We buy teaching equipment for a group of technical colleges and university laboratories, whose technicians keep it running from our repair budget.
We need a small walking humanoid robot kit on which students learn programming.

1. It has two legs, two arms and a head, with 21 driven joints. It must walk, turn, sidestep, kick sideways, sit and look round.
2. It must stand and step on either foot alone.
3. Each arm, stretched out level, must hold 0.1 kg at the tip of the hand. It need not grip.
4. Standing height is at most 380 mm, for our locker shelves. Mass is at most 2 kg, so that a student can catch it with one hand.
5. It carries its own battery. Our chargers take two-cell lithium packs, 7.4 V, with XT60 connectors.
6. Students often drive it into obstacles. If every joint jams at once, the electronics must not reset.
7. It takes commands from the laboratory PCs over Bluetooth, and keeps stored motions on board.
8. It is used indoors and falls several times in a lesson, on hard floors. A fall on its front or back must not damage the battery or the electronics.
9. A technician must be able to change any joint's drive with bench hand tools. Keep the kinds of spare part few.
10. We expect to buy 200 kits a year, at no more than EUR 2,500 each.
11. The maker is a small sheet-metal shop. It has no budget for tooling that serves only one part, and one person runs its press brake.

The designer's answer:

**What one foot and one level arm ask**

Adding up the pieces gives about 1,780 g, which the specification states and the loads below use. Each leg below its hip roll axis is about 0.40 kg, and the rest about 0.98 kg.

- Hip roll, on one foot, with the legs 45 mm apart: (0.98 × 22.5 + 0.40 × 45) mm kg × 9.81 = 0.39 N m. I estimate 0.44 N m with some lean, and 0.56 N m in a side kick.
- Knee, in a one-leg crouch at 85°, with the 69 mm thigh at 45°: 1.50 kg × 9.81 × 0.049 m, plus the thigh itself, gives 0.74 N m.
- Shoulder, arm level: 0.1 kg at 203 mm gives 0.20 N m, and the arm's 0.18 kg at about 75 mm gives 0.13. Together that is 0.33 N m.

**Twenty-one joints under 380 mm**

1. *Six axes a leg, four an arm, one in the neck.* Yaw, roll and pitch at the hip, a knee, and pitch and roll at the ankle let the robot turn and sidestep with flat feet. The arm has shoulder pitch and roll, arm yaw and elbow.

2. *One servo directly on each axis.* Rods or belts would add parts to adjust and to stock. All servos share one 40 × 20 mm case, so three similar holders carry all 21.

3. *Roll and pitch axes cross at hip and ankle.* The pitch servo stands in front and the roll servo behind it. Stacking their 57 mm holders end to end would add 57 mm at the hip and again at the ankle: 337 + 114 = 451 mm, which is too tall. The axes now lie 28 mm (ankle), 103 mm (knee) and 172 mm (hip) above the floor, and the head ends at 337 mm.

4. *Legs 45 mm apart.* A narrow stance keeps the hip roll torque down. The feet have 5 mm between them, so there is little left to gain.

**Three grades of servo**

5. *Strong servos only where the load needs them.* Two leg servos on one knee would give 2 × 0.35 = 0.70 N m, short of 0.74. One coreless servo with steel gears gives 0.75. Four of these, rather than 21, serve the price.

| Axis | Needed, N m | Rated / stall, N m |
|---|---|---|
| Hip roll | 0.39 to 0.56 | 0.75 / 2.1 |
| Knee | 0.74 | 0.75 / 2.1 |
| Shoulder pitch, roll | 0.33 at most | 0.35 / 0.98 |
| Hip pitch | 0.35 holds the body 24 mm off the axis | 0.35 / 0.98 |
| Ankle pitch, roll | 0.35 holds it about 20 mm off | 0.35 / 0.98 |
| Hip yaw | turning only | 0.35 / 0.98 |
| Elbow, arm yaw | 0.10 | 0.22 / 0.63 |
| Neck | turning only | 0.22 / 0.63 |

**Keeping bending off the servo shafts**

6. *Fourteen joints sit in forks.* One ear is screwed to the horn. The other rides on a flanged 3 × 8 × 4 mm ball bearing opposite. The fork has 0.9 mm of play and the horn's pilot is 0.5 mm high, so the fork slides on with 0.4 mm to spare. The bearing then goes in from outside. The ear floats on its outer ring, so an error in the fork's width does not push on the shaft.

7. *Shoulder pitch, arm yaw and hip yaw can hang from one side only.* Four posts on the servo's lugs carry a plate with an acetal bush round the horn. The bush stays 0.2 mm clear and takes over once the shaft gives under load. The light head stands on its horn alone.

**Sheet that one brake can fold**

8. *Aluminium 5052-H32, laser cut and bent.* Holders, head and torso sheets are 1.2 mm thick; the hip brackets are 2 mm; the pelvis, bearing plates and other limb pieces are 1.5 mm. Moulds for 24 shapes at an assumed EUR 3,000 each would add EUR 360 to each of the first 200 kits. Inside bend radii equal the sheet thickness.

9. *Captive nuts.* An M2 thread in 1.2 mm sheet has only three turns and would not survive repairs. M2 screws therefore end in self-clinching nuts, horns or tapped spacers.

10. *The hip bracket is the most twisted sheet, so it alone is 2 mm thick.* At stall the roll servo would put 3 × 2,100 / (23.5 × 1.5²) = 119 MPa of shear into a 1.5 mm web, just over the alloy's shear yield of about 110. A jam could leave it twisted, and students will jam it often. At 2 mm the stall gives 3 × 2,100 / (23.5 × 2²) = 67 MPa, and 67 × 8.4 / 7.4 = 76 MPa on a full pack, for a few grams more. A side kick gives 18 MPa. I keep the web whole behind the yaw horn. The ears thicken outward, so the fork keeps its 0.9 mm of play. That would leave the bearing's flange only 0.2 mm from the ear, so a spot face 0.5 mm deep gives it 0.7 mm. The window that lets the thigh's ear through at 60° of roll is 19 mm long, as 18 mm would leave it less than 0.1 mm. The stall is still to be tested.

**Jams and falls**

11. *A pack that can feed a stall.* Together the servos stall at 4 × 2.6 + 12 × 1.6 + 5 × 1 = 34.6 A. A 1,300 mAh pack rated at 10 C would give 13 A, so I take a 40 C pack, good for 52 A. With about 36 milliohms in the supply, the rail stays at 7.4 − 34.6 × 0.036 = 6.2 V. The logic needs 4.8 V.

12. *Battery in front, controller behind.* The pack stands on a ledge between two cheeks. Behind it, 2 mm rubber surrounds screw heads 1.6 mm high. The controller has 24 outputs, motion memory, a 40 A main fuse and a resettable fuse for each lead. A guard on four legs takes a backward fall into the torso. The Bluetooth board sits behind the window in the head.

13. *Leads* run down the outside of each leg, tied to thigh and shin, with slack at each joint. Spiral wrap covers the bundles where they cross the edges of the rear frame's side walls.

**Making**

- Sheet pieces: laser cut and, except for the flat bearing plate, bent; bearing seats reamed, and spot-faced on the hip brackets.
- Posts, knee posts and knee spacers: turned from 6061-T6 bar.
- Horn bushes: turned from acetal.
- Battery pads and buffers: cut from foam and rubber sheet.
- Boards: FR4, with soldered parts.
- Bought: servos, horns, bearings, standoffs, nuts, screws, battery, connectors, switch, ties, lug eyelets, pivot washers, spiral wrap and bumpers.

**Assembly**

1. Clinch in nuts and standoffs, push on the pivot washers and press in the knee spacers.
2. Join the paired holders while their floors can be reached, then fit servos and horns.
3. Add posts, plates and bushes to the shoulder pitch and arm yaw servos.
4. Screw the neck and shoulder servos and the hip holders to the front frame. Fit the hip servos, posts, pelvis and bushes from below, then the rear frame.
5. Fit battery, chest plate and head.
6. Build each limb aside, then hang it from its bracket.
7. Fit the controller, plug in and tie the leads, close the guard and connect the battery.

For service, two screws free the chest plate and battery. A fork comes off after its four horn screws, the horn's centre screw, the pivot screw and the bearing.

**Check against the brief**

1. 21 joints: met. The motions are to be tested. The hip and ankle servos stop a single knee at 85°, and at 115° in a squat.
2. One foot: standing isn't shown yet, stepping is to be tested. The knee has only 0.01 N m in hand at 85°, on estimated masses. Once the parts are weighed, I must work out the knee again, limit the crouch to suit, and work out the balance over one sole.
3. 0.1 kg at the hand: to be tested. The calculated 0.33 N m is close to the rated 0.35, and the masses are estimates. If the weighed arm needs more, the shoulders must take the strong servo, which fits the same holders. All servos would then stall at 43.8 A on a full pack, so the main fuse must be larger too.
4. Height: met, 337 mm. Mass: about 1.78 kg, to be weighed.
5. Battery and connector: met, with a two-cell 7.4 V pack that ends in a female XT60.
6. All joints jammed: 6.2 V calculated at the pack's nominal voltage, to be tested. On a full pack, at 8.4 V, the stall current rises to 39.3 A, just under the 40 A main fuse. That margin is too thin to rely on: the fuse's time-current curve must be checked, and a larger fuse chosen if it can't outlast a jam. The rail must also be worked out for a nearly empty pack.
7. Bluetooth and stored motions: provided, to be tested.
8. Falls: to be tested. On the front, the chest plate passes the blow through the battery into its pads and buffers, so the load on the pack's case must be worked out before release.
9. Drive changes: to be tested. On the six one-sided joints the bush covers two plate screws and must be pried out first, and a hip yaw servo comes out only after both legs and the pelvis. One servo case and three grades keep spares few.
10. Price: not costed, so it stays open until quotes for 200 kits are set against the EUR 2,500. Tool-free sheet, shared holders and only four strong servos serve it.
11. The maker's limits: no moulds or stamping dies are needed. The head and the thighs are closed over a mandrel on the brake; whether one plain bar serves them all is to be tested.

Two further trade-offs remain. There are no brakes, so the robot sags when switched off. With every servo at its rated torque the pack lasts 1.3 Ah / 12.3 A, about 6 minutes; running time in lessons must be measured.

design.py (build123d, millimetres) builds the pieces and their assembly, and ends with product, the parts list, where each made piece names the folder of its shop programs. Its other words: bodies: what moves as one, the first standing still; joins: how the copies of a body hold; joints: a tree, each at 0 in the pose drawn; cables: drawn only; order: each copy with the way it comes from, and how far; show: about six seconds of the product at work; yearly: how many are made in a year; spec: the ratings, loads, sizes and flows of such a product; drives: what moves each axis; tools: tool points with their payload; balances: it walks, flies, swims or balances. Part 1 of 3:

FILE: design.py
"""TurboRobo: a 21-axis humanoid kit of folded aluminium sheet round hobby servos.

The robot faces -y and its left side is +x. A servo's own frame has z along its shaft, with 0 under
the lugs, and x from the shaft toward the far end of the case. Handed pieces are drawn for the left.
"""

import math
from collections import defaultdict

from build123d import *


# ---------------------------------------------------------------- sheet and screws
THIN, THICK, HIP_T = 1.2, 1.5, 2  # holders and body; forks and feet; hip brackets. The inside bend radius is one thickness
M2, M2_PITCH, M2_CLEAR, M2_SUNK_CLEAR, M2_SUNK_HEAD = 2, 0.4, 2.2, 2.4, 4.5
# The sheet is too thin for a lasting thread, so each M2 screw ends in a horn, a tapped spacer or a captive nut: a miniature
# self-clinching nut (PEM U-M2 pattern), whose centre keeps 2.8 from every edge
NUT_HOLE, NUT_SHANK_L, NUT_D, NUT_H = 3.6, 0.8, 4.1, 1.6
M25, M25_CLEAR, M3, M3_CLEAR = 2.5, 2.7, 3, 3.2
CLINCH_D, CLINCH_EDGE = 4.2, 6  # M2.5 and M3 self-clinching standoffs: shank and drill, and the least distance from centre to edge
LEAD_IN = 0.3

# ---------------------------------------------------------------- servo: standard 40 x 20 case, low profile
CASE_L, CASE_W, CASE_BELOW, CASE_ABOVE = 40, 20, 19.5, 8.5
MID = 10.5  # from the shaft to the middle of the case
BOSS_D, BOSS_TOP = 13, 9.6
LUG_L, LUG_W, LUG_T, LUG_HOLE_D = 54, 18, 2.5, 4.2  # lugs of the standard-size servo
EYELET_L, EYELET_FLANGE_D, EYELET_FLANGE_T = LUG_T - 0.1, 6, 0.5
LUG_HOLES = [(MID + x, y) for x in (-24, 24) for y in (-5, 5)]
NEAR_LUG, FAR_LUG = LUG_HOLES[:2], LUG_HOLES[2:]
LEAD_Z, GROMMET_L, GROMMET_W = -14, 1.5, 4.5
JOURNAL_D, JOURNAL_FROM = 6, 3
SPLINE_D, SPLINE_ROOT, SPLINE_TEETH, SPLINE_TOP = 5.9, 5.4, 25, 13  # 25T servo spline
HORN_D, HORN_T, HORN_HUB_D, HORN_FROM, HORN_FACE = 20, 2.5, 9, 10, 14
HORN_CIRCLE, PILOT_D, PILOT_H = 14, 7.9, 0.5  # the pilot centres the bracket
HORN_HOLES = [(HORN_CIRCLE / 2 * math.cos(a), HORN_CIRCLE / 2 * math.sin(a)) for a in map(math.radians, range(45, 360, 90))]
NECK_HORN_FACE = 19

# ---------------------------------------------------------------- holders
HOLDER_L, HOLDER_W, HOLDER_H, TAB_L = 57, 21, 23, 8.2
NEAR, FAR = MID - HOLDER_L / 2, MID + HOLDER_L / 2  # outer faces of the end walls
PIVOTS = [(0, 0), (2 * MID, 0)]
PATTERN_D, PATTERN_PITCH, PATTERN_Z = 7, 9, -10.5  # one large and four small holes, in floor and end walls
PATTERN = [(x * PATTERN_PITCH / 2, y * PATTERN_PITCH / 2) for x, y in ((1, 1), (-1, 1), (-1, -1), (1, -1))]
SPARE_X, SPARE_Z, SPARE_D = 18.5, -18, 2.5
CROSS_HALF, RING_D, SPINE_W, RING_Z = 13, 12, 5, -HOLDER_H + HOLDER_W / 2
REAR_FLANGE_FOOT, REAR_FLANGE_TOP = 50, 20

# ---------------------------------------------------------------- pivots and forks
BEARING_D, BEARING_W, FLANGE_D, FLANGE_T, INNER_RING_D = 8, 4, 9.5, 0.9, 4.8  # F693ZZ
BEARING_SEAT = BEARING_D  # reamed H7, for a bearing or a horn's pilot; the ear floats on the outer ring, so that a fork's width puts no load on the shaft
PIVOT_L = 3  # standoff that carries the bearing's inner ring
FORK_PLAY = 0.9  # between that standoff and the ear: a fork slides on over the horn's pilot with 0.4 to spare
EAR_GAP = PIVOT_L - THIN + FORK_PLAY  # from a holder to the ear that carries the bearing
WASHER_D, WASHER_T, WASHER_GRIP = 10, 1.5, 0.1  # round the standoff: an ear that is pressed inward stops on it, and stays on its bearing
FORK_W = HORN_FACE + HOLDER_H + EAR_GAP + 2 * THICK
FORK_MID = HORN_FACE + THICK - FORK_W / 2  # in the servo's frame
FORK_FLAT = FORK_W / 2 - 2 * THICK  # half of the web, between its bends
PIVOT_LOBE, HORN_LOBE, HIP_LOBE, LEG_LOBE = 7, 10, 10.5, 11.5
ROLL_FRONT = -CROSS_HALF - EAR_GAP - THICK  # outer faces of the foot brackets; the hip brackets' thicker ears stand out further
ROLL_REAR = CROSS_HALF + HOLDER_H + HORN_FACE + THICK

# ---------------------------------------------------------------- support of the one-sided joints
POST_D, POST_L, POST_CHAMFER = 6, 9, 0.2
POST_SPIGOT = (LUG_HOLE_D - 0.05, LUG_T - 0.2)  # across and long
PLATE_Z, PLATE_HALF = LUG_T + POST_L, 14
THRUST_PLAY, RIM_PLAY = 0.2, 0.2  # under the bracket and round the horn, so that the bush clamps no servo; it carries once the shaft gives under load
BUSH_PRESS, BUSH_CHAMFER = 0.1, 0.3  # the bore closes by the press
BUSH_BORE, BUSH_D = HORN_D + 2 * RIM_PLAY + BUSH_PRESS, 22.5
BUSH_FLANGE_D, BUSH_FLANGE_T = 2 * PLATE_HALF, HORN_FACE - PLATE_Z - THICK - THRUST_PLAY
SPACER_D, KNEE_POST_L = 5.5, HORN_FACE - LUG_T
SPACER_SEAT, SPACER_SPIGOT = 4, (4.05, THIN - 0.1)  # pressed into the knee holder's floor

# ---------------------------------------------------------------- skeleton
LEG_X, ANKLE_Z, SHIN_L, THIGH_L, HIP_DROP = 22.5, 28, 75, 69, 29
KNEE_Z, HIP_Z = ANKLE_Z + SHIN_L, ANKLE_Z + SHIN_L + THIGH_L
KNEE_TILT = 50  # the knee servo leans forward of the thigh
PITCH_X = LEG_X - HOLDER_W / 2 + HOLDER_H  # lugs of the hip, knee and ankle pitch servos
LEG_OUTSIDE = PITCH_X + HORN_FACE + THICK
YAW_Y, YAW_Z = 2 * MID, HIP_Z + HIP_DROP + HORN_FACE  # lugs of the hip yaw servos, whose far ends point forward
SHOULDER_X, SHOULDER_Z, SHOULDER_OUT, SHOULDER_DROP = 39, 282, 24, 11
ELBOW_DROP = 24.5
ARM_OUT, ELBOW_IN = 10, 13
NECK_Z = 283
HEAD_Z = NECK_Z + NECK_HORN_FACE

# ---------------------------------------------------------------- legs
THIGH_WEB = (18, 38)  # along the knee servo
THIGH_FACE = HOLDER_W / 2 + 0.5 + THICK
STRAP_W, STRAP_TAB_W = 8, 6
SHIN_FRONT, SHIN_TOP, SHIN_BOTTOM, SHIN_LIP = 28, -18.5, -42, 9.5
SHIN_SLOT, SHIN_SLOT_Z = (30, 2), (-26, -32, -38)
FOOT_IN, FOOT_OUT, FOOT_TOE, FOOT_HEEL, FOOT_CORNER, RIM_H = -20, 49.5, -46, 62, 9, 10
INNER_RIM_H, INNER_RIM_DIP = 13, 7.5
SOLE_SCREWS = [(x, y) for x in (-5.5, 4.5) for y in (-7, 39)]
THIGH_TIE, SHIN_TIE = (-8, 37), (-7, -31)  # y and z from the knee
FOOT_WINDOW = (12, 38)
HIP_WEB_OUT = 13  # behind the yaw horn the roll servo's torque twists the hip bracket's web, so it is whole there, and wider on the outside

# ---------------------------------------------------------------- arms
HAND_SIDE, HAND_TOP, HAND_TIP, BLADE_TIP = 12.5, 14.5, -92, -81
HAND_SCREWS = [(x, HOLDER_H + PATTERN_Z + y) for x, y in PATTERN[::2]]
HAND_LUG = FAR_LUG[1]

# ---------------------------------------------------------------- torso
FRAME_HALF, FRAME_TOP_HALF, FRAME_STEP_Z, DECK_HALF, DECK_NECK = 33, 37, 272, 26, 15
DECK_Z = SHOULDER_Z + HOLDER_W / 2  # underside
PELVIS_Z = YAW_Z - PLATE_Z - THICK  # underside
FRAME_PATTERNS = [(0, NECK_Z + PATTERN_Z), *((s * x, z) for s in (1, -1) for x, z in ((SHOULDER_X + PATTERN_Z, SHOULDER_Z), (LEG_X, YAW_Z - PATTERN_Z)))]
NECK_SCREWS = [(x, NECK_Z + PATTERN_Z + z) for x, z in PATTERN[2:]]  # of each pattern, the two holes whose nuts can be reached
SHOULDER_SCREWS = [(SHOULDER_X + PATTERN_Z + x, SHOULDER_Z + z) for x, z in PATTERN[::3]]
HIP_SCREWS = [(LEG_X + x, YAW_Z - PATTERN_Z + z) for x, z in PATTERN[::3]]
PACK_W, PACK_H, PACK_T, PACK_X = 53, 73, 13, 5  # a hard case round two lithium polymer cells
PAD_SIZE, PAD_T, PAD_SQUEEZE = (28, 16), 4, 1.2
BUFFER_SIZE, BUFFER_T, HEAD_ROOM = (50, 17), 2, 4.6  # thicker than the heads of the frame's screws
BUFFER_Z = (FRAME_PATTERNS[2][1], NECK_SCREWS[0][1])
PACK_BACK = NEAR - THIN - BUFFER_T - PAD_T + PAD_SQUEEZE
CHEST_Y, CHEST_TOP, CHEST_BOTTOM = PACK_BACK - PACK_T - THIN, 287, PELVIS_Z + THICK + THIN
PACK_Z, LEDGE_HALF = 214, 9  # the ledge that it stands on
SPARE_HOLES = [(-27, 263), (27, 263)]
CHEEK_Z, CHEEK_H, PACK_PLAY = 249, 18, 0.3  # a stop on each side of it
CHEST_BEVEL = (6, 4.6)  # lets the knees come up
YOKE_HALF, YOKE_Z, LADDER_HALF, LADDER_Z, BAR_HALF, BAR_Z, TONGUE_HALF = 27, 276.5, 13.5, 272, 21, 213.5, 5
RUNG_SLOT, RUNG_PITCH, RUNG_Z, RUNGS, RUNG_HOLE = (19, 5), 12, 275.5, 6, 1.3
CHEST_SCREWS, HOOK_Y, HOOK_L = [(-22, -12.5), (22, -12.5)], -10, 4.8
BACK_HALF, BACK_BOTTOM, BACK_TOP, BACK_Y, WING_H = 47, 204, 266, 62, 11
GUARD_SCREWS = [(BACK_Y - 5.5, BACK_BOTTOM + WING_H / 2), (BACK_Y - 5.5, BACK_TOP - WING_H / 2)]
GUARD_LEGS = [(17, 12, 215), (28, 9, 269)]  # middle, width and outer face; they stand on the rear frame at the hip and shoulder holders
VENT, VENT_PITCH, VENT_Z = (36, 6), (43, 9), 241.5
BUMPER_D, BUMPER_H, BUMPERS = 10, 3, [(17, 223), (28, 261)]
BUNDLE_Y, BUNDLE_SLOT_EDGE, SHOULDER_TIE, SUPPLY_TIE = 46.5, 2.8, (12, 288), (49.5, 231)  # ties on the rear frame
SWITCH_Y, SWITCH_Z, SWITCH_BUSH, SWITCH_BUSH_L, SWITCH_DEPTH, SWITCH_PITCH = 54.5, 249, 6, 5.5, 15, 8

# ---------------------------------------------------------------- head
HEAD_W, HEAD_H, HEAD_FRONT, HEAD_BACK = 38, 35, -15, 17
EYE, EYE_D, VISOR, VISOR_SIZE = (-12, 25), 8.5, (6.7, 25), (20, 9)
GRILLE_D, GRILLE_PITCH, GRILLE_Z = 2.1, (3.7, 2.6), 11.2
RADIO_TAB_Y, RADIO_SCREWS = 12, [(-4, 7.5), (10, 7.5)]
RADIO_TAB_H = RADIO_SCREWS[0][1] + CLINCH_EDGE

# ---------------------------------------------------------------- leads, and what holds them
WIRE_D, POWER_D, RADIO_WIRE_D = 1.2, 2.5, 0.9
TIE_SLOT, TIE_SPAN, TIE_W, TIE_T, TIE_ROOM, TIE_HEAD = (1.6, 3.2), 6, 2.5, 1, 4, (3.5, 4.2, 3.5)
LEG_SLEEVE_D, ARM_SLEEVE_D, SLEEVE_WALL, SLEEVE_L = 8, 5.5, 0.7, 16
SLEEVE_Y, TIE_GRIP = BUNDLE_Y - 3.5, BUNDLE_SLOT_EDGE - TIE_T / 2
HIP_TIE_Z, SHOULDER_GIRTH_X, GIRTH_Z = -5.5, 16, (CASE_ABOVE - CASE_BELOW) / 2  # ties round the roll servos, in their frames

# ---------------------------------------------------------------- boards, in their own frames
BOARD_W, BOARD_H, BOARD_T, BOARD_Z, BOARD_STANDOFF = 84, 44, 1.6, 244, 6
BOARD_SCREWS = [(-27, 16.5), (27, 16.5), (-9, -17.5), (9, -17.5)]
PIN_PITCH, PIN_W, PIN_HOLE, PIN_L, HEADER_WAYS = 2.54, 0.64, 1, 6, 6  # three-pin servo plugs at 0.1 inch
HEADERS = {"left leg": (-32, -14, 180), "right leg": (32, -14, 180), "left arm": (-15, 18.5, 0), "right arm": (15, 18.5, 0)}
HEADER_TAILS = [((k - (HEADER_WAYS - 1) / 2) * PIN_PITCH, -(row + 1.75) * PIN_PITCH) for k in range(HEADER_WAYS) for row in range(3)]
PLUG_L, CONTACT_GRIP = 14, 0.04
RADIO_W, RADIO_H, RADIO_T, RADIO_AT, SHORT_STANDOFF = 22, 27, 1, (3, 17.5), 4
RADIO_HOLES = [(x - RADIO_AT[0], z - RADIO_AT[1]) for x, z in RADIO_SCREWS]
SOCKET_PITCH, SOCKET_HOLE, SOCKET_END, SOCKET_W, SOCKET_H, SOCKET_FLOOR = 2, 0.75, 1.95, 4.5, 6, 1.5  # JST PH
SOCKET_PINS, SWITCH_PINS = ([((k - (poles - 1) / 2) * SOCKET_PITCH, 0) for k in range(poles)] for poles in (4, 2))
SWITCH_SOCKET = Location((-15, 1, BOARD_T), 90)
RADIO_SOCKET, CONTROLLER_SOCKET = Location((4.5, -3, 0), (180, 0, 0)), Location((0, 14.5, BOARD_T), 90)
POWER_PADS, POWER_HOLE = [(38.5, 7), (38.5, 0)], 2.4  # plus, minus
CONNECTOR_W, CONNECTOR_T, CONNECTOR_KEY, CONNECTOR_WALL = 15.5, 8.1, 2.6, 0.8  # XT60: two corners are cut off, so it mates one way only
PLUG_BODY, SOCKET_BODY, NOSE_L, POLE_D, POLE_PITCH = 8, 16, 7.5, 3.5, 7.2

LOW = (Align.CENTER, Align.CENTER, Align.MIN)
HIGH = (Align.CENTER, Align.CENTER, Align.MAX)


# ================================================================ sketches
def across(y):
    """The upright plane at y, with x and z as its axes; it is extruded toward -y."""
    return Plane.XZ.offset(-y)


def strip(corners, t):
    """Section of a folded strip. The corners lie on one face, and the other face is t to their left."""
    points = [Vector(p) for p in corners]
    ways = [(b - a).normalized() for a, b in zip(points, points[1:])]
    lefts = [Vector(-w.Y, w.X) for w in ways]
    others = [p + (a + b) * (t / (1 + a.dot(b))) for p, a, b in zip(points, lefts[:1] + lefts, lefts + lefts[-1:])]
    face = Face(Wire.make_polygon(points + others[::-1]))
    for point, other, a, b in zip(points[1:], others[1:], ways, ways[1:]):
        for corner, radius in zip((point, other), (2 * t, t) if a.cross(b).Z > 0 else (t, 2 * t)):
            face = face.fillet_2d(radius, [face.vertices().sort_by_distance(corner)[0]])
    return face


def outline(*nodes):
    """A face drawn counter-clockwise through corners (x, y) and round circles (x, y, r); r < 0 is a hollow."""
    centres, radii = [Vector(n[:2]) for n in nodes], [n[2] if len(n) > 2 else 0 for n in nodes]
    rim = lambda k, heading: centres[k] + Vector(math.sin(heading), -math.cos(heading)) * radii[k]
    spans = [centres[k] - centres[k - 1] for k in range(len(nodes))]
    headings = [math.atan2(d.Y, d.X) + math.asin((radii[k - 1] - radii[k]) / d.length) for k, d in enumerate(spans)]
    edges = []
    for k, (come, go) in enumerate(zip(headings, headings[1:] + headings[:1])):
        edges.append(Edge.make_line(rim(k - 1, come), rim(k, come)))
        if radii[k]:
            turn = (go - come) % math.copysign(math.tau, radii[k])
            edges.append(Edge.make_three_point_arc(rim(k, come), rim(k, come + turn / 2), rim(k, go)))
    return Face(Wire(edges))


def window(*corners, radius=1):
    """A polygon with rounded corners."""
    face = Face(Wire.make_polygon([Vector(p) for p in corners]))
    return face.fillet_2d(radius, face.vertices())


def both_sides(*nodes):
    """The nodes of a right-hand half, going up, and then their mirror images, coming down."""
    return [*nodes, *((-n[0], *n[1:]) for n in reversed(nodes))]


def spline_section():
    """The teeth of the servo's output."""
    step = 180 / SPLINE_TEETH
    return Face(Wire.make_polygon([Vector((SPLINE_ROOT if k % 2 else SPLINE_D) / 2, 0).rotate(Axis.Z, k * step) for k in range(2 * SPLINE_TEETH)]))


def horn_holes(centre):
    """A seat for the horn's pilot, and clearance for its four screws."""
    with BuildSketch() as holes, Locations(centre):
        Circle(BEARING_SEAT / 2)
        with Locations(*HORN_HOLES):
            Circle(M2_CLEAR / 2)
    return holes.sketch


def bearing_seat(face):
    """The hole through an ear, with a lead-in on its outer face, whose z points outward."""
    return face * (Cylinder(BEARING_SEAT / 2, THICK, align=HIGH, mode=Mode.PRIVATE) + Cone(BEARING_SEAT / 2, BEARING_SEAT / 2 + LEAD_IN, LEAD_IN, align=HIGH, mode=Mode.PRIVATE))


def tie_slots(centre, angle=0):
    """The two slots that a cable tie is threaded through."""
    with BuildSketch() as slots, Locations(Location(centre, angle)), GridLocations(TIE_SPAN, 0, 2, 1):
        RectangleRounded(*TIE_SLOT, 0.5)
    return slots.sketch


# ================================================================ holders
def make_holder(wall_holes=M2_CLEAR, far_holes=SPACER_SEAT):
    """Floor, two end walls, and two tabs whose captive nuts take the servo's lug screws."""
    section = [(NEAR + TAB_L, 0), (NEAR, 0), (NEAR, -HOLDER_H), (FAR, -HOLDER_H), (FAR, 0), (FAR - TAB_L, 0)]
    with BuildPart() as holder:
        extrude(Plane.XZ * strip(section, THIN), HOLDER_W / 2, both=True)
        with BuildSketch():  # tabs, notched to let the lead's grommet pass
            with Locations(*LUG_HOLES):
                Circle(NUT_HOLE / 2)
            with Locations((MID, 0)):
                RectangleRounded(CASE_L + 2 * GROMMET_L + 1, GROMMET_W + 0.7, 0.6)
        extrude(amount=-THIN, mode=Mode.SUBTRACT)
        with BuildSketch(Plane.XY.offset(-HOLDER_H)):  # floor
            with Locations(*PIVOTS):
                Circle(CLINCH_D / 2)
            with Locations(*NEAR_LUG):
                Circle(M2_CLEAR / 2)
            with Locations(*FAR_LUG):
                Circle(far_holes / 2)
            with Locations((MID, 0)):
                Circle(PATTERN_D / 2)
                with Locations(*PATTERN, (-SPARE_X, 0), (SPARE_X, 0)):
                    Circle(M2_CLEAR / 2)
        extrude(amount=THIN, mode=Mode.SUBTRACT)
        with BuildSketch(Plane.YZ.offset(NEAR)):  # both end walls
            with Locations((0, SPARE_Z)):
                Circle(SPARE_D / 2)
            with Locations((0, PATTERN_Z)):
                Circle(PATTERN_D / 2)
                with Locations(*PATTERN):
                    Circle(wall_holes / 2)
        extrude(amount=HOLDER_L, mode=Mode.SUBTRACT)
    return holder.part


def make_frame_holder():
    """The holder of torso, upper arm and forearm, whose end walls take captive nuts as well."""
    return make_holder(NUT_HOLE, M2_CLEAR)


def make_cross_holder():
    """A holder with two flanges: a skeleton in front for the roll pivot, a plate behind for the roll holder."""
    root = -HOLDER_H + 2 * THIN
    edge = HOLDER_W / 2 - 0.5
    front = [(-CROSS_HALF, RING_Z), (-CROSS_HALF, -HOLDER_H), (-edge, -HOLDER_H)]
    rear = [(edge, -HOLDER_H), (CROSS_HALF, -HOLDER_H), (CROSS_HALF, root + 1)]
    with BuildPart() as holder:
        add(make_holder(far_holes=M2_CLEAR))
        for x, _ in PIVOTS:
            extrude(Plane.YZ.offset(x) * strip(front, THIN), SPINE_W / 2, both=True)
        with BuildSketch(across(-CROSS_HALF)):
            with Locations((MID, RING_Z)):
                RectangleRounded(LUG_L, SPINE_W, 1)
            with Locations(*((x, RING_Z) for x, _ in PIVOTS)):
                Circle(RING_D / 2)
        extrude(amount=-THIN)
        with Locations(across(-CROSS_HALF)), Locations(*((x, RING_Z) for x, _ in PIVOTS)):
            Hole(CLINCH_D / 2, THIN)
        foot, top = REAR_FLANGE_FOOT / 2, REAR_FLANGE_TOP / 2
        extrude(Plane.YZ.offset(MID) * strip(rear, THIN), foot, both=True)
        plate = outline((MID - foot, root), (MID + foot, root), (MID + foot, root + 3), (MID + top, RING_Z + 5, 3), (MID - top, RING_Z + 5, 3), (MID - foot, root + 3))
        extrude(across(CROSS_HALF) * plate, THIN, dir=(0, -1, 0))
        with Locations(across(CROSS_HALF)), Locations((MID, RING_Z)):
            Hole(PATTERN_D / 2, THIN)
            with Locations(*PATTERN):
                Hole(NUT_HOLE / 2, THIN)
    return holder.part


# ================================================================ support of the one-sided joints
def make_post(d=POST_D, length=POST_L, spigot=POST_SPIGOT, bore=M2_CLEAR):
    """Its spigot stands in the servo's lug hole, and centres the servo on the screw."""
    with BuildPart() as post:
        Cylinder(d / 2, length, align=LOW)
        Cylinder(spigot[0] / 2, spigot[1], align=HIGH)
        ends = post.edges().filter_by(GeomType.CIRCLE).sort_by(Axis.Z)
        chamfer([ends[0], ends[-1]], POST_CHAMFER)
        Hole(bore / 2)
    return post.part


def make_knee_spacer():
    """Pressed into the holder's floor, and tapped for the screw through the thigh's inner ear."""
    return make_post(SPACER_D, EAR_GAP, SPACER_SPIGOT, M2)


def make_knee_post():
    return make_post(SPACER_D, KNEE_POST_L)


def make_bearing_plate():
    """Stands on four posts over the servo, and carries the bush round its horn."""
    (near, _), _, (far, side), _ = LUG_HOLES
    shape = outline((near, side, 4), (0, 0, PLATE_HALF), (far, side, 4), (far, -side, 4), (0, 0, PLATE_HALF), (near, -side, 4))
    with BuildPart() as plate:
        extrude(shape, THICK, dir=(0, 0, 1))
        Hole(BUSH_D / 2)
        with BuildSketch(), Locations((2 * MID + 1, 0)):
            RectangleRounded(14, 12, 3)
        extrude(amount=THICK, mode=Mode.SUBTRACT)
        with Locations(Plane.XY.offset(THICK)), Locations(*LUG_HOLES):
            CounterSinkHole(M2_SUNK_CLEAR / 2, M2_SUNK_HEAD / 2, counter_sink_angle=90)
    return plate.part


def make_horn_bush():
    """The horn's rim turns in its bore. Under load the bracket comes onto its flange, which takes the thrust and is the fulcrum for bending."""
    with BuildPart() as bush:
        Cylinder((BUSH_D + BUSH_PRESS) / 2, THICK, align=LOW)
        chamfer(bush.edges().filter_by(GeomType.CIRCLE).sort_by(Axis.Z)[0], BUSH_CHAMFER)
        with Locations((0, 0, THICK)):
            Cylinder(BUSH_FLANGE_D / 2, BUSH_FLANGE_T, align=LOW)
        Hole(BUSH_BORE / 2)
        chamfer(bush.edges().filter_by(GeomType.CIRCLE).group_by(Axis.Z)[0].sort_by(SortBy.RADIUS)[0], BUSH_CHAMFER)
    return bush.part


# ================================================================ legs
def make_hip_bracket():
    """Hangs from the yaw horn, and spans the hip block fore and aft. Its origin is the hip's centre."""
    half, root = HOLDER_W / 2, HIP_DROP - 2 * HIP_T
    front_face, rear_face = ROLL_FRONT - HIP_T + THICK, ROLL_REAR + HIP_T - THICK
    section = [(rear_face, root - 1), (rear_face, HIP_DROP), (front_face, HIP_DROP), (front_face, root - 1)]
    front = outline((half, root), (-half, root), (-half, 16), (-3.5, 14.5, -1), (-2.5, 7), (0, 0, PIVOT_LOBE), (half, 13))
    rear = outline((HIP_WEB_OUT, root), (-half, root), (-half, 8), (0, 0, HORN_LOBE), (HIP_WEB_OUT, root - 5))
    with BuildPart() as bracket:
        extrude(Plane.YZ * strip(section, HIP_T), half, both=True)
        extrude(Plane.YZ * strip([*section[:2], (YAW_Y, HIP_DROP)], HIP_T), HIP_WEB_OUT, dir=(1, 0, 0))
        extrude(across(front_face) * front, HIP_T, dir=(0, 1, 0))
        extrude(across(rear_face) * rear, HIP_T, dir=(0, -1, 0))
        with BuildSketch(Plane.XY.offset(HIP_DROP)), Locations((0, YAW_Y)):  # lies on the whole of the bush's flange
            Circle(BUSH_FLANGE_D / 2)
        extrude(amount=-HIP_T)
        with Locations(across(ROLL_FRONT)):  # a spot face, which keeps the ear off the bearing's flange
            Cylinder(FLANGE_D / 2 + 0.5, THICK, align=LOW, mode=Mode.SUBTRACT)
        add(bearing_seat(across(ROLL_FRONT)), mode=Mode.SUBTRACT)
        extrude(across(rear_face) * horn_holes((0, 0)), HIP_T, both=True, mode=Mode.SUBTRACT)
        extrude(Plane.XY.offset(HIP_DROP) * horn_holes((0, YAW_Y)), HIP_T, both=True, mode=Mode.SUBTRACT)
        with BuildSketch(Plane.XY.offset(HIP_DROP)):
            with Locations((half + 3, 0)):  # room for the thigh's ear when the leg is spread
                RectangleRounded(20.5, 19, 5)
        extrude(amount=-HIP_T, mode=Mode.SUBTRACT)
    return bracket.part


def make_hip_bracket_right():
    return mirror(make_hip_bracket(), Plane.YZ)


HIP_ON_THIGH = tuple(Vector(THIGH_L, 0).rotate(Axis.Z, -KNEE_TILT))[:2]
STRAP_SCREW = NEAR_LUG[1]


def make_thigh():
    """In the knee servo's frame: a trussed web under that servo, a strap to its near lug, two long ears to the hip."""
    (start, end), root = THIGH_WEB, THIGH_FACE - 2 * THICK
    inner, outer = FORK_MID - FORK_W / 2, FORK_MID + FORK_W / 2
    section = [(root - 1, inner), (THIGH_FACE, inner), (THIGH_FACE, outer), (root - 1, outer)]
    ear = outline((end, root), (start, root), (start, 2), (start - 1, -8, 3), (*HIP_ON_THIGH, HIP_LOBE), (end + 6, -12, -6))
    left, right = STRAP_SCREW[0] - STRAP_TAB_W / 2, STRAP_SCREW[0] + STRAP_TAB_W / 2
    low, high, fold = PATTERN_Z - STRAP_W / 2, PATTERN_Z + STRAP_W / 2, LUG_T - THICK
    strap = outline((start, low - 3), (start, high + 3), (start - 3, high), (right + 4, high + 2, -2), (right, fold - 2), (right, fold), (left, fold), (left, fold - 2),
                    (right + 4, low + 3, 3), (start - 3, low))
    tab = [(THIGH_FACE, fold - 1), (THIGH_FACE, LUG_T + THICK), (STRAP_SCREW[1] - 3, LUG_T + THICK)]
    web = across(THIGH_FACE)
    with BuildPart() as thigh:
        extrude(Plane.YZ.offset(start) * strip(section, THICK), end - start, dir=(1, 0, 0))
        for z in (inner, outer - THICK):
            extrude(Plane.XY.offset(z) * ear, THICK, dir=(0, 0, 1))
        extrude(web * strap, THICK, dir=(0, -1, 0))
        extrude(Plane.YZ.offset(left) * strip(tab, THICK), STRAP_TAB_W, dir=(1, 0, 0))
        truss = [window((start + 3, FORK_MID - 14), (end - 2, FORK_MID), (start + 3, FORK_MID + 14))]
        truss += [window((end - 3, FORK_MID + s * 3), (start + 6, FORK_MID + s * 15), (end - 3, FORK_MID + s * 15)) for s in (1, -1)]
        for opening in truss:
            extrude(web * opening, THICK, both=True, mode=Mode.SUBTRACT)
        with Locations(Plane.XY.offset(LUG_T + THICK)), Locations(STRAP_SCREW):
            Hole(M2_CLEAR / 2, THICK)
        with Locations(*FAR_LUG):
            Hole(M2_CLEAR / 2, FORK_W)
        add(bearing_seat(Location((*HIP_ON_THIGH, inner), (180, 0, 0))), mode=Mode.SUBTRACT)
        upright = Plane.XY.offset(outer).rotated((0, 0, -90 - KNEE_TILT))
        for holes in (horn_holes((0, THIGH_L)), tie_slots(THIGH_TIE)):
            extrude(upright * holes, -THICK, mode=Mode.SUBTRACT)
    return thigh.part


def make_thigh_right():
    return mirror(make_thigh(), Plane.XZ)


def make_shin():
    """A slotted web with two ears; each lobe takes a horn or a bearing, so one piece serves both legs. Its origin is on the knee."""
    half, root, top = FORK_W / 2, -SHIN_FRONT + 2 * THICK, SHIN_TOP - 2 * THICK
    section = [(-half, root + 1), (-half, -SHIN_FRONT), (half, -SHIN_FRONT), (half, root + 1)]
    lip = [(-SHIN_FRONT + SHIN_LIP, SHIN_TOP), (-SHIN_FRONT, SHIN_TOP), (-SHIN_FRONT, top - 1)]
    ear = outline((root, top - 0.5), (root, SHIN_BOTTOM), (root + 2, SHIN_BOTTOM), (0, -SHIN_L, LEG_LOBE), (5, -17, -2), (0, 0, LEG_LOBE), (root + 2, top - 0.5))
    with BuildPart() as shin:
        extrude(Plane.XY.offset(SHIN_BOTTOM) * strip(section, THICK), top - 0.5 - SHIN_BOTTOM, dir=(0, 0, 1))
        extrude(Plane.YZ * strip(lip, THICK), FORK_FLAT - 0.5, both=True)
        for x in (-half, half - THICK):
            extrude(Plane.YZ.offset(x) * ear, THICK, dir=(1, 0, 0))
        for holes in (horn_holes((0, 0)), horn_holes((0, -SHIN_L)), tie_slots(SHIN_TIE)):
            extrude(Plane.YZ * holes, half, both=True, mode=Mode.SUBTRACT)
        add([bearing_seat(Location((s * half, 0, z), (0, s * 90, 0))) for s in (1, -1) for z in (0, -SHIN_L)], mode=Mode.SUBTRACT)
        with BuildSketch(across(-SHIN_FRONT)), Locations(*((0, z) for z in SHIN_SLOT_Z)):
            SlotOverall(*SHIN_SLOT)
        extrude(amount=-THICK, mode=Mode.SUBTRACT)
    return shin.part


def make_foot_bracket():
    """Stands on the sole, and spans the ankle block fore and aft. Its origin is on the floor, under the ankle."""
    inside, outside, root = -11, 8.5, 3 * THICK
    section = [(ROLL_FRONT, root + 1), (ROLL_FRONT, THICK), (ROLL_REAR, THICK), (ROLL_REAR, root + 1)]
    front = outline((inside, root), (outside, root), (outside, 10), (0, ANKLE_Z, PIVOT_LOBE), (-2.5, ANKLE_Z - 8), (-4.5, 16, -2), (inside, 8))
    rear = outline((inside, root), (outside, root), (outside, 8), (0, ANKLE_Z, HORN_LOBE), (inside, 8))
    with BuildPart() as bracket:
        extrude(Plane.YZ.offset(inside) * strip(section, THICK), outside - inside, dir=(1, 0, 0))
        extrude(across(ROLL_FRONT) * front, THICK, dir=(0, 1, 0))
        extrude(across(ROLL_REAR) * rear, THICK, dir=(0, -1, 0))
        add(bearing_seat(across(ROLL_FRONT).location * Pos(0, ANKLE_Z)), mode=Mode.SUBTRACT)
        extrude(across(ROLL_REAR) * horn_holes((0, ANKLE_Z)), THICK, both=True, mode=Mode.SUBTRACT)
        with BuildSketch(Plane.XY.offset(THICK)):
            with Locations(*SOLE_SCREWS):
                Circle(NUT_HOLE / 2)
            with Locations(((inside + outside) / 2, (SOLE_SCREWS[0][1] + SOLE_SCREWS[1][1]) / 2)):
                RectangleRounded(*FOOT_WINDOW, 4)
        extrude(amount=THICK, mode=Mode.SUBTRACT)
    return bracket.part


def make_foot_bracket_right():
    return mirror(make_foot_bracket(), Plane.YZ)


SOLE_WINDOWS = [(3, 43, -39, -19), (15, 27, 2, 27), (33, 42, 0, 27), (-11, 41, 45, 56)]  # x from, to; y from, to
RIM_SLOT_L, END_SLOTS, SIDE_SLOTS = 8, (4, 27), (-20, 8, 36)


def make_foot():
    """A tray with a rim on each side, cut-off corners and four windows. Its origin is under the ankle."""
    bend, corner = 2 * THICK, FOOT_CORNER
    x0, x1, y0, y1 = FOOT_IN + corner, FOOT_OUT - corner, FOOT_TOE + corner, FOOT_HEEL - corner
    left, right, toe, heel = FOOT_IN + bend, FOOT_OUT - bend, FOOT_TOE + bend, FOOT_HEEL - bend
    sole = outline((x0, toe), (x1, toe), (right, y0), (right, y1), (x1, heel), (x0, heel), (left, y1), (left, y0))
    ends = [(FOOT_TOE, bend + 1), (FOOT_TOE, 0), (FOOT_HEEL, 0), (FOOT_HEEL, bend + 1)]
    sides = [(FOOT_IN, bend + 1), (FOOT_IN, 0), (FOOT_OUT, 0), (FOOT_OUT, bend + 1)]
    rim = lambda a, b: outline((a, bend), (b, bend), (b - 2, RIM_H - 2, 2), (a + 2, RIM_H - 2, 2))
    high, low = INNER_RIM_H - 2, INNER_RIM_DIP + 2
    inner_rim = outline((y0, bend), (y1, bend), (y1 - 2, RIM_H - 2, 2), (19, high, 2), (11, low, -2), (-5, low, -2), (-20, high, 2), (y0 + 2, high - 1, 2))
    with BuildPart() as foot:
        extrude(sole, THICK, dir=(0, 0, 1))
        extrude(Plane.YZ.offset(x0) * strip(ends, THICK), x1 - x0, dir=(1, 0, 0))
        extrude(across(y0) * strip(sides, THICK), y1 - y0, dir=(0, 1, 0))
        for y in (FOOT_TOE, FOOT_HEEL - THICK):
            extrude(across(y) * rim(x0, x1), THICK, dir=(0, 1, 0))
        extrude(Plane.YZ.offset(FOOT_OUT) * rim(y0, y1), THICK, dir=(-1, 0, 0))
        extrude(Plane.YZ.offset(FOOT_IN) * inner_rim, THICK, dir=(1, 0, 0))
        for xa, xb, ya, yb in SOLE_WINDOWS:
            extrude(window((xa, ya), (xb, ya), (xb, yb), (xa, yb), radius=2), THICK, both=True, mode=Mode.SUBTRACT)
        slot = 2 * bend + 1  # slots through the bends
        with Locations(*((x, y, 0) for x in END_SLOTS for y in (FOOT_TOE, FOOT_HEEL))):
            Box(RIM_SLOT_L, slot, slot, mode=Mode.SUBTRACT)
        with Locations(*((x, y, 0) for x in (FOOT_IN, FOOT_OUT) for y in SIDE_SLOTS)):
            Box(slot, RIM_SLOT_L, slot, mode=Mode.SUBTRACT)
        with BuildSketch():
            with Locations((-4, 19)):
                Circle(2.5)
            with Locations((-4, 4), (9, 4)):
                SlotOverall(8, 3, rotation=90)
        extrude(amount=THICK, mode=Mode.SUBTRACT)
        with Locations(*(Location((x, y, 0), (180, 0, 0)) for x, y in SOLE_SCREWS)):
            CounterSinkHole(M2_SUNK_CLEAR / 2, M2_SUNK_HEAD / 2, THICK, 90)
    return foot.part


def make_foot_right():
    return mirror(make_foot(), Plane.YZ)


# ================================================================ arms
def make_shoulder_bracket():
    """Its origin is on the pitch horn's face; the ears reach out and down to the roll axis."""
    half, root, pivot = HOLDER_W / 2, 2 * THICK, (SHOULDER_OUT, -SHOULDER_DROP)
    section = [(root + 1, FORK_W / 2), (0, FORK_W / 2), (0, -FORK_W / 2), (root + 1, -FORK_W / 2)]
    ear = lambda lobe: outline((root, half), (root, -half), (root + 3, -half), (*pivot, lobe), (root + 3, half))
    with BuildPart() as bracket:
        extrude(strip(section, THICK), half, both=True)
        extrude(across(-FORK_W / 2) * ear(PIVOT_LOBE), THICK, dir=(0, 1, 0))
        extrude(across(FORK_W / 2) * ear(HORN_LOBE), THICK, dir=(0, -1, 0))
        extrude(Plane.XZ * window((6, 5.5), (6, -6.5), (12, -8.5), (15, -2.5)), FORK_W / 2, both=True, mode=Mode.SUBTRACT)
        add(bearing_seat(across(-FORK_W / 2).location * Pos(*pivot)), mode=Mode.SUBTRACT)
        extrude(across(FORK_W / 2) * horn_holes(pivot), THICK, both=True, mode=Mode.SUBTRACT)
        extrude(Plane.YZ * horn_holes((0, 0)), THICK, mode=Mode.SUBTRACT)
    return bracket.part


def make_shoulder_bracket_right():
    return mirror(make_shoulder_bracket(), Plane.YZ)


def make_elbow_bracket():
    """Its origin is on the yaw horn's face; the ears hang down to the elbow axis."""
    half, root, pivot = HOLDER_W / 2, -2 * THICK, (0, -ELBOW_DROP)
    section = [(FORK_W / 2, root - 1), (FORK_W / 2, 0), (-FORK_W / 2, 0), (-FORK_W / 2, root - 1)]
    ear = lambda lobe: outline((half, root), (-half, root), (-half, root - 5), (*pivot, lobe), (half, root - 5))
    with BuildPart() as bracket:
        extrude(Plane.YZ * strip(section, THICK), half, both=True)
        extrude(across(-FORK_W / 2) * ear(PIVOT_LOBE), THICK, dir=(0, 1, 0))
        extrude(across(FORK_W / 2) * ear(HORN_LOBE), THICK, dir=(0, -1, 0))
        with Locations((0, -FORK_W / 2, 0), (0, FORK_W / 2, 0)):  # a window through each bend
            Box(7, 12, 22, mode=Mode.SUBTRACT)
        add(bearing_seat(across(-FORK_W / 2).location * Pos(*pivot)), mode=Mode.SUBTRACT)
        extrude(across(FORK_W / 2) * horn_holes(pivot), THICK, both=True, mode=Mode.SUBTRACT)
        extrude(horn_holes((0, 0)), -THICK, mode=Mode.SUBTRACT)
    return bracket.part


def make_hand():
    """An open blade in front and a long side plate outside, each with a tab to the forearm. Its origin is where the elbow axis meets the forearm's front."""
    bend, inside = 2 * THICK, -8.5
    edge, top = HAND_SIDE - bend, -FAR - bend
    tab = [(HOLDER_H - 2.5, -FAR), (0, -FAR), (0, top - 1)]
    side = [(edge - 1, 0), (HAND_SIDE, 0), (HAND_SIDE, bend + 1)]
    blade = outline((edge - 0.5, top), (inside, top), (inside, -53), (edge - 2.5, BLADE_TIP), (edge - 0.5, BLADE_TIP))
    lug_z, lug_x, lug_face = -HAND_LUG[0], HAND_LUG[1], HOLDER_H + LUG_T + THICK
    stay = [(HAND_SIDE, lug_face - bend - 1.5), (HAND_SIDE, lug_face), (lug_x - 3, lug_face)]
    plate = outline((bend, top - 1.5), (bend, BLADE_TIP), (bend + 2, BLADE_TIP), (20, HAND_TIP + 8, 8), (27, -46, 3), (lug_face - bend - 0.5, -FAR - 1),
                    (lug_face - bend - 3.5, -25, 3), (16, HAND_TOP - 3, 3), (bend + 3.5, HAND_TOP - 3, 3), (bend + 0.5, top - 1.5))
    with BuildPart() as hand:
        extrude(Plane.XZ * blade, THICK, dir=(0, 1, 0))
        extrude(Plane.YZ.offset(inside) * strip(tab, THICK), edge - 0.5 - inside, dir=(1, 0, 0))
        extrude(Plane.XY.offset(BLADE_TIP) * strip(side, THICK), top - 1.5 - BLADE_TIP, dir=(0, 0, 1))
        extrude(Plane.YZ.offset(HAND_SIDE) * plate, THICK, dir=(-1, 0, 0))
        extrude(Plane.XY.offset(lug_z) * strip(stay, THICK), STRAP_TAB_W / 2, both=True)
        with Locations(across(lug_face)), Locations((lug_x, lug_z)):
            Hole(M2_CLEAR / 2, THICK)
        extrude(Plane.XZ * window((5.5, -44.5), (-5.5, -44.5), (-5.5, -52), (1.5, -63.5), (5.5, -63.5)), THICK, both=True, mode=Mode.SUBTRACT)
        for opening in (window((8, -44), (8, -66), (25, -44)), window((9, -71), (26, -49), (24.5, -71)), window((9, -75), (24.5, -75), (23, -90))):
            extrude(Plane.YZ.offset(HAND_SIDE) * opening, THICK, both=True, mode=Mode.SUBTRACT)
        with Locations(Plane.XY.offset(-FAR)), Locations(*HAND_SCREWS):
            Hole(M2_CLEAR / 2, THICK)
    return hand.part


def make_hand_right():
    return mirror(make_hand(), Plane.YZ)


# ================================================================ torso and head, drawn where they stand
def frame_holes():
    """Holes of both torso frames, which match the end walls of the five holders."""
    with BuildSketch() as holes, Locations(*FRAME_PATTERNS):
        Circle(PATTERN_D / 2)
        with Locations(*PATTERN):
            Circle(M2_CLEAR / 2)
    return holes.sketch


def make_front_frame():
    """The front of the torso, folded back into the deck that lies on the shoulder holders, and forward into a ledge and two cheeks for the battery."""
    face, root, start, bend = NEAR - THIN, DECK_Z - THIN, NEAR + THIN + 0.5, 2 * THIN
    section = [(start + 1, DECK_Z + THIN), (face, DECK_Z + THIN), (face, root - 1)]
    plate = outline(*both_sides((FRAME_HALF - 2, YAW_Z + 2.5, 2), (FRAME_HALF, FRAME_STEP_Z - 4), (FRAME_TOP_HALF, FRAME_STEP_Z), (FRAME_TOP_HALF - 2, root - 2.5, 2)))
    deck = window((-DECK_HALF, start), (DECK_HALF, start), (DECK_HALF, FAR), (-DECK_HALF, FAR), radius=2)
    reach = PACK_BACK - PACK_T + 2
    ledge = [(reach, PACK_Z - THIN), (NEAR, PACK_Z - THIN), (NEAR, YAW_Z + 1)]
    right, left = (PACK_X + s * (PACK_W / 2 + PACK_PLAY) for s in (-1, 1))
    cheeks = [[(x - bend, face), (x, face), (x, reach)] for x in (right - THIN, left)]
    low, high = CHEEK_Z - CHEEK_H / 2 - THIN, CHEEK_Z + CHEEK_H / 2 + THIN
    with BuildPart() as frame:
        extrude(Plane.YZ * strip(section, THIN), DECK_NECK, both=True)
        extrude(across(face) * plate, THIN, dir=(0, 1, 0))
        extrude(Plane.XY.offset(DECK_Z) * deck, THIN, dir=(0, 0, 1))
        extrude(across(face) * frame_holes(), -THIN, mode=Mode.SUBTRACT)
        with BuildSketch(across(face)):
            with Locations(*SPARE_HOLES):
                Circle(2)
            for x0, x1 in ((right - bend - 0.6, -3), (3, left - 9), (left - bend + 0.6, FRAME_TOP_HALF)):  # the right cheek is lanced from the first window
                add(window((x0, low), (x1, low), (x1, high), (x0, high), radius=0.5))
            with Locations((0, BUFFER_Z[0] + 2)):
                RectangleRounded(16, 14, 3)
        extrude(amount=-THIN, mode=Mode.SUBTRACT)
        extrude(Plane.YZ * strip(ledge, THIN), LEDGE_HALF, both=True)
        for cheek in cheeks:
            extrude(Plane.XY.offset(CHEEK_Z) * strip(cheek, THIN), CHEEK_H / 2, both=True)
        with BuildSketch(Plane.XY.offset(DECK_Z)):
            Circle(BOSS_D / 2 + 1)
            with Locations(*CHEST_SCREWS):
                Circle(NUT_HOLE / 2)
            with Locations((0, 23)):  # way for the neck servo's lead
                RectangleRounded(44, 24, 4)
        extrude(amount=THIN, mode=Mode.SUBTRACT)
    return frame.part


def make_rear_frame():
    """The back of the torso. Two pairs of wings carry the side walls round the controller."""
    face, bend = FAR + THIN, 2 * THIN
    section = [(-BACK_HALF, FAR + bend + 1), (-BACK_HALF, FAR), (BACK_HALF, FAR), (BACK_HALF, FAR + bend + 1)]
    plate = outline(*both_sides((FRAME_HALF, BACK_BOTTOM), (FRAME_HALF, FRAME_STEP_Z), (FRAME_TOP_HALF - 2, FRAME_STEP_Z + 4, 2), (FRAME_TOP_HALF - 2, DECK_Z - 2, 2)))
    start = FAR + bend
    wall = outline((start, BACK_BOTTOM), (BACK_Y - 3, BACK_BOTTOM + 2, 2), (BACK_Y - 3, BACK_TOP - 2, 2), (start, BACK_TOP), (start, BACK_TOP - WING_H),
                   (start + 0.5, BACK_TOP - WING_H), (start + 0.5, BACK_BOTTOM + WING_H), (start, BACK_BOTTOM + WING_H))
    with BuildPart() as frame:
        extrude(across(face) * plate, THIN, dir=(0, -1, 0))
        for z in (BACK_BOTTOM, BACK_TOP - WING_H):
            extrude(Plane.XY.offset(z) * strip(section, THIN), WING_H, dir=(0, 0, 1))
        for x in (-BACK_HALF, BACK_HALF - THIN):
            extrude(Plane.YZ.offset(x) * wall, THIN, dir=(1, 0, 0))
        extrude(across(face) * frame_holes(), THIN, mode=Mode.SUBTRACT)
        with BuildSketch(across(face)):
            with Locations(*((x, BOARD_Z + z) for x, z in BOARD_SCREWS)):
                Circle(CLINCH_D / 2)
            with Locations((0, BOARD_Z + 4)):
                RectangleRounded(44, 24, 5)
            with Locations((0, BACK_BOTTOM)):  # way for the hip yaw leads
                RectangleRounded(20, 30, 4)
        extrude(amount=THIN, mode=Mode.SUBTRACT)
        with Locations(Plane.YZ), Locations(*GUARD_SCREWS):
            Hole(NUT_HOLE / 2, BACK_HALF)
        with BuildSketch(Plane.YZ), Locations((BUNDLE_Y, BACK_BOTTOM + BUNDLE_SLOT_EDGE), (BUNDLE_Y, BACK_TOP - BUNDLE_SLOT_EDGE)):
            RectangleRounded(*TIE_SLOT, 0.5, rotation=90)
        extrude(amount=BACK_HALF, both=True, mode=Mode.SUBTRACT)
        extrude(Plane.YZ.offset(-BACK_HALF) * tie_slots(SUPPLY_TIE, 90), THIN, mode=Mode.SUBTRACT)
        for s in (1, -1):
            extrude(across(face) * tie_slots((s * SHOULDER_TIE[0], SHOULDER_TIE[1])), THIN, mode=Mode.SUBTRACT)
        with Locations(Plane.YZ.offset(BACK_HALF)), Locations((SWITCH_Y, SWITCH_Z)):
            Hole(SWITCH_BUSH / 2 + 0.1, THIN)
    return frame.part


def make_back_guard():
    """A vented lid over the controller. Four legs take a fall on the back straight into the torso; four ears hold it to the rear frame's walls."""
    half, face, bend = BACK_HALF + THIN, BACK_Y + THIN, 2 * THIN
    (low_x, low_w, low), (high_x, high_w, high) = GUARD_LEGS
    edge, notch = half - bend - 0.5, low_x + low_w / 2 + THIN
    plate = outline((0, low + bend + 0.6), (notch, low + bend + 0.6), (notch, BACK_BOTTOM), (edge, BACK_BOTTOM), (edge, BACK_TOP), (0, BACK_TOP))
    legs = [(low_x, low_w, [(FAR + THIN, low), (face, low), (face, low + bend + 1)]), (high_x, high_w, [(face, BACK_TOP - 1), (face, high), (FAR + THIN, high)])]
    with BuildPart() as guard:
        extrude(across(face) * plate, THIN, dir=(0, -1, 0))
        for y, z in GUARD_SCREWS:
            extrude(Plane.XY.offset(z) * strip([(half, face - bend - 1), (half, face), (edge - 1, face)], THIN), WING_H / 2, both=True)
            ear = outline((face - bend, z - WING_H / 2), (face - bend, z + WING_H / 2), (y - 1.5, z + WING_H / 2 - 2.5, 2.5), (y - 1.5, z - WING_H / 2 + 2.5, 2.5))
            extrude(Plane.YZ.offset(half) * ear, THIN, dir=(-1, 0, 0))
        for x, width, section in legs:
            extrude(Plane.YZ.offset(x) * strip(section, THIN), width / 2, both=True)
        mirror(about=Plane.YZ)
        with Locations(Plane.YZ), Locations(*GUARD_SCREWS):
            Hole(M2_SUNK_CLEAR / 2, half)
        with BuildSketch(across(face)):
            with Locations((0, VENT_Z)), GridLocations(*VENT_PITCH, 2, 3):
                SlotOverall(*VENT)
            with Locations((0, BUMPERS[1][1] - 1)):
                SlotOverall(*VENT)
            with Locations((0, BUMPERS[0][1] - 6)), GridLocations(notch + edge, 0, 2, 1):
                RectangleRounded(12, 18, 4)
        extrude(amount=THIN, mode=Mode.SUBTRACT)
    return guard.part

def make_pelvis():
    """The bearing plate of both hip yaw joints, with a flange in front of each."""
    face, bend = NEAR - THICK, 2 * THICK
    inside, outside = LEG_X - HOLDER_W / 2, LEG_X + HOLDER_W / 2
    section = [(face, PELVIS_Z + bend + 1), (face, PELVIS_Z), (face + bend + 1, PELVIS_Z)]
    plate = outline(*both_sides((outside, face + bend + 0.5), (LEG_X, YAW_Y, PLATE_HALF), (outside - 3, FAR - 3, 3)))
    flange = outline((inside, PELVIS_Z + bend), (outside, PELVIS_Z + bend), (outside - 1, YAW_Z - 1, 1), (inside + 1, YAW_Z - 1, 1))
    with BuildPart() as pelvis:
        extrude(Plane.XY.offset(PELVIS_Z) * plate, THICK, dir=(0, 0, 1))
        for x in (0, -2 * LEG_X):
            extrude(Plane.YZ.offset(x + LEG_X) * strip(section, THICK), HOLDER_W / 2, both=True)
            extrude(across(face) * Pos(x, 0) * flange, THICK, dir=(0, 1, 0))
        with BuildSketch(Plane.XY.offset(PELVIS_Z)):
            with Locations((-LEG_X, YAW_Y), (LEG_X, YAW_Y)):
                Circle(BUSH_D / 2)
            with Locations((0, HOOK_Y)):  # for the chest plate's hook
                Rectangle(2 * TONGUE_HALF + 0.5, THICK, align=(Align.CENTER, Align.MIN))
            with Locations((-16, -1), (16, -1)):
                RectangleRounded(20, 13, 4)
            with Locations((0, YAW_Y)):
                SlotOverall(26, 11, rotation=90)
        extrude(amount=THICK, mode=Mode.SUBTRACT)
        with Locations(*(Location((s * LEG_X + x, y, PELVIS_Z), (180, 0, 0)) for s in (1, -1) for y, x in LUG_HOLES)):
            CounterSinkHole(M2_SUNK_CLEAR / 2, M2_SUNK_HEAD / 2, THICK, 90)
    return pelvis.part


def make_chest_plate():
    """The ladder that clamps the battery. Its tongue hooks into the pelvis, and two screws from above hold it to the deck."""
    top, brow = DECK_Z + 2 * THIN, NEAR - 0.5
    section = [(CHEST_SCREWS[0][1] + 3, top), (brow, top), (CHEST_Y, CHEST_TOP), (CHEST_Y, CHEST_BOTTOM + CHEST_BEVEL[1]), (CHEST_Y + CHEST_BEVEL[0], CHEST_BOTTOM),
               (HOOK_Y, CHEST_BOTTOM), (HOOK_Y, CHEST_BOTTOM - HOOK_L)]
    front = outline(*both_sides((BAR_HALF, CHEST_BOTTOM - HOOK_L - 1), (BAR_HALF - 1, BAR_Z - 1, 1), (LADDER_HALF, BAR_Z), (LADDER_HALF, LADDER_Z), (YOKE_HALF, YOKE_Z), (YOKE_HALF, top + 1)))
    slope = Plane(Vector(0, brow + CHEST_Y, top + CHEST_TOP) / 2, (1, 0, 0), (0, CHEST_TOP - top, brow - CHEST_Y))
    with BuildPart() as chest:
        extrude(Plane.YZ * strip(section, THIN), YOKE_HALF, both=True)
        extrude(Plane.XZ * front, -CHEST_Y + 1, both=True, mode=Mode.INTERSECT)
        with BuildSketch(Plane.XY.offset(CHEST_BOTTOM + THIN)), Locations(*((s * (TONGUE_HALF + BAR_HALF), 0) for s in (1, -1))):
            RectangleRounded(2 * BAR_HALF, 2 * (9 - NEAR), 6)
        extrude(amount=-THIN - HOOK_L, mode=Mode.SUBTRACT)
        with BuildSketch(across(CHEST_Y)):
            with Locations(*((0, RUNG_Z - k * RUNG_PITCH) for k in range(RUNGS))):
                RectangleRounded(*RUNG_SLOT, 0.8)
            with Locations(*((0, RUNG_Z - (k + 0.5) * RUNG_PITCH) for k in range(RUNGS - 1))), GridLocations(6, 0, 3, 1):
                Circle(RUNG_HOLE / 2)
            with Locations((0, RUNG_Z + RUNG_PITCH / 2)), GridLocations(14, 0, 3, 1):
                Circle(RUNG_HOLE / 2)
        extrude(amount=-THIN, mode=Mode.SUBTRACT)
        with BuildSketch(slope):
            RectangleRounded(39, 8, 2)
        extrude(amount=-THIN, mode=Mode.SUBTRACT)
        with Locations(Plane.XY.offset(top)), Locations(*CHEST_SCREWS):
            Hole(M2_SUNK_CLEAR / 2, THIN)
    return chest.part


def make_battery_pad():
    """Foam behind the battery, which the chest plate squeezes."""
    with BuildPart() as pad:
        with BuildSketch():
            RectangleRounded(*PAD_SIZE, 3)
        extrude(amount=PAD_T)
    return pad.part


def make_battery_buffer():
    """Rubber round the heads of the neck's or the hip's screws, so that a fall on the chest can't drive the battery onto them."""
    with BuildPart() as buffer:
        with BuildSketch():
            with Locations((PACK_X, 0)):
                RectangleRounded(*BUFFER_SIZE, 2)
            with Locations(*((x, 0) for x, _ in NECK_SCREWS)):
                Circle(HEAD_ROOM / 2, mode=Mode.SUBTRACT)
            with Locations(*((x + HEAD_ROOM, z - BUFFER_Z[0]) for x, z in HIP_SCREWS)):
                SlotCenterToCenter(2 * HEAD_ROOM, HEAD_ROOM, mode=Mode.SUBTRACT)
        extrude(amount=BUFFER_T)
    return buffer.part


def make_head():
    """A perforated face with floor and roof; the cheeks fold down from the roof, and the back is open. Its origin is on the neck horn."""
    half, bend = HEAD_W / 2, 2 * THIN
    start = HEAD_FRONT + bend + 0.5
    upright = [(start + 1, HEAD_H), (HEAD_FRONT, HEAD_H), (HEAD_FRONT, 0), (RADIO_TAB_Y, 0), (RADIO_TAB_Y, RADIO_TAB_H)]
    roof = [(half, HEAD_H - bend - 1), (half, HEAD_H), (-half, HEAD_H), (-half, HEAD_H - bend - 1)]
    cheek = outline((start, HEAD_H - bend), (start + 1, 1.5, 1), (HEAD_BACK - 2, 2.5, 2), (HEAD_BACK, HEAD_H - bend))
    grille = [(i * GRILLE_PITCH[0], GRILLE_Z + k * GRILLE_PITCH[1]) for i in range(-4, 5) for k in range(-2, 3) if (i + k) % 2 == 0]
    with BuildPart() as head:
        extrude(Plane.YZ * strip(upright, THIN), half - bend - 0.5, both=True)
        with BuildSketch(across(HEAD_FRONT)), Locations((0, HEAD_H / 2)):
            RectangleRounded(HEAD_W, HEAD_H - 2 * bend - 0.6, 1)
        extrude(amount=-THIN)
        extrude(across(start) * strip(roof, THIN), HEAD_BACK - start, dir=(0, 1, 0))
        for x in (-half, half - THIN):
            extrude(Plane.YZ.offset(x) * cheek, THIN, dir=(1, 0, 0))
        with BuildSketch(across(HEAD_FRONT)):
            with Locations(EYE):
                Circle(EYE_D / 2)
            with Locations(VISOR):
                RectangleRounded(*VISOR_SIZE, 0.6)
            with Locations(*grille):
                Circle(GRILLE_D / 2)
        extrude(amount=-THIN, mode=Mode.SUBTRACT)
        extrude(horn_holes((0, 0)), THIN, mode=Mode.SUBTRACT)
        with Locations(Plane.XY.offset(HEAD_H)):  # ways for the screwdriver
            Hole(3.1, THIN)
            with Locations(*HORN_HOLES):
                Hole(2.3, THIN)
        with Locations(across(RADIO_TAB_Y)), Locations(*RADIO_SCREWS):
            Hole(CLINCH_D / 2, THIN)
    return head.part


# ================================================================ boards
def header_place(name):
    x, y, angle = HEADERS[name]
    return Location((x, y, BOARD_T), angle)


def make_controller():
    with BuildPart() as board:
        with BuildSketch():
            RectangleRounded(BOARD_W, BOARD_H, 2)
            with Locations(*BOARD_SCREWS):
                Circle(M25_CLEAR / 2, mode=Mode.SUBTRACT)
            with Locations(*(Location((x, y), angle) for x, y, angle in HEADERS.values())), Locations(*HEADER_TAILS):
                Circle(PIN_HOLE / 2, mode=Mode.SUBTRACT)
            with Locations(*POWER_PADS):
                Circle(POWER_HOLE / 2, mode=Mode.SUBTRACT)
        extrude(amount=BOARD_T)
        for socket, pins in ((CONTROLLER_SOCKET, SOCKET_PINS), (SWITCH_SOCKET, SWITCH_PINS)):
            with Locations(socket), Locations(*pins):
                Hole(SOCKET_HOLE / 2)
    return board.part


def make_radio_board():
    with BuildPart() as board:
        with BuildSketch():
            RectangleRounded(RADIO_W, RADIO_H, 1.5)
            with Locations(*RADIO_HOLES):
                Circle(M25_CLEAR / 2, mode=Mode.SUBTRACT)
        extrude(amount=RADIO_T)
        with Locations(RADIO_SOCKET), Locations(*SOCKET_PINS):
            Hole(SOCKET_HOLE / 2)
    return board.part
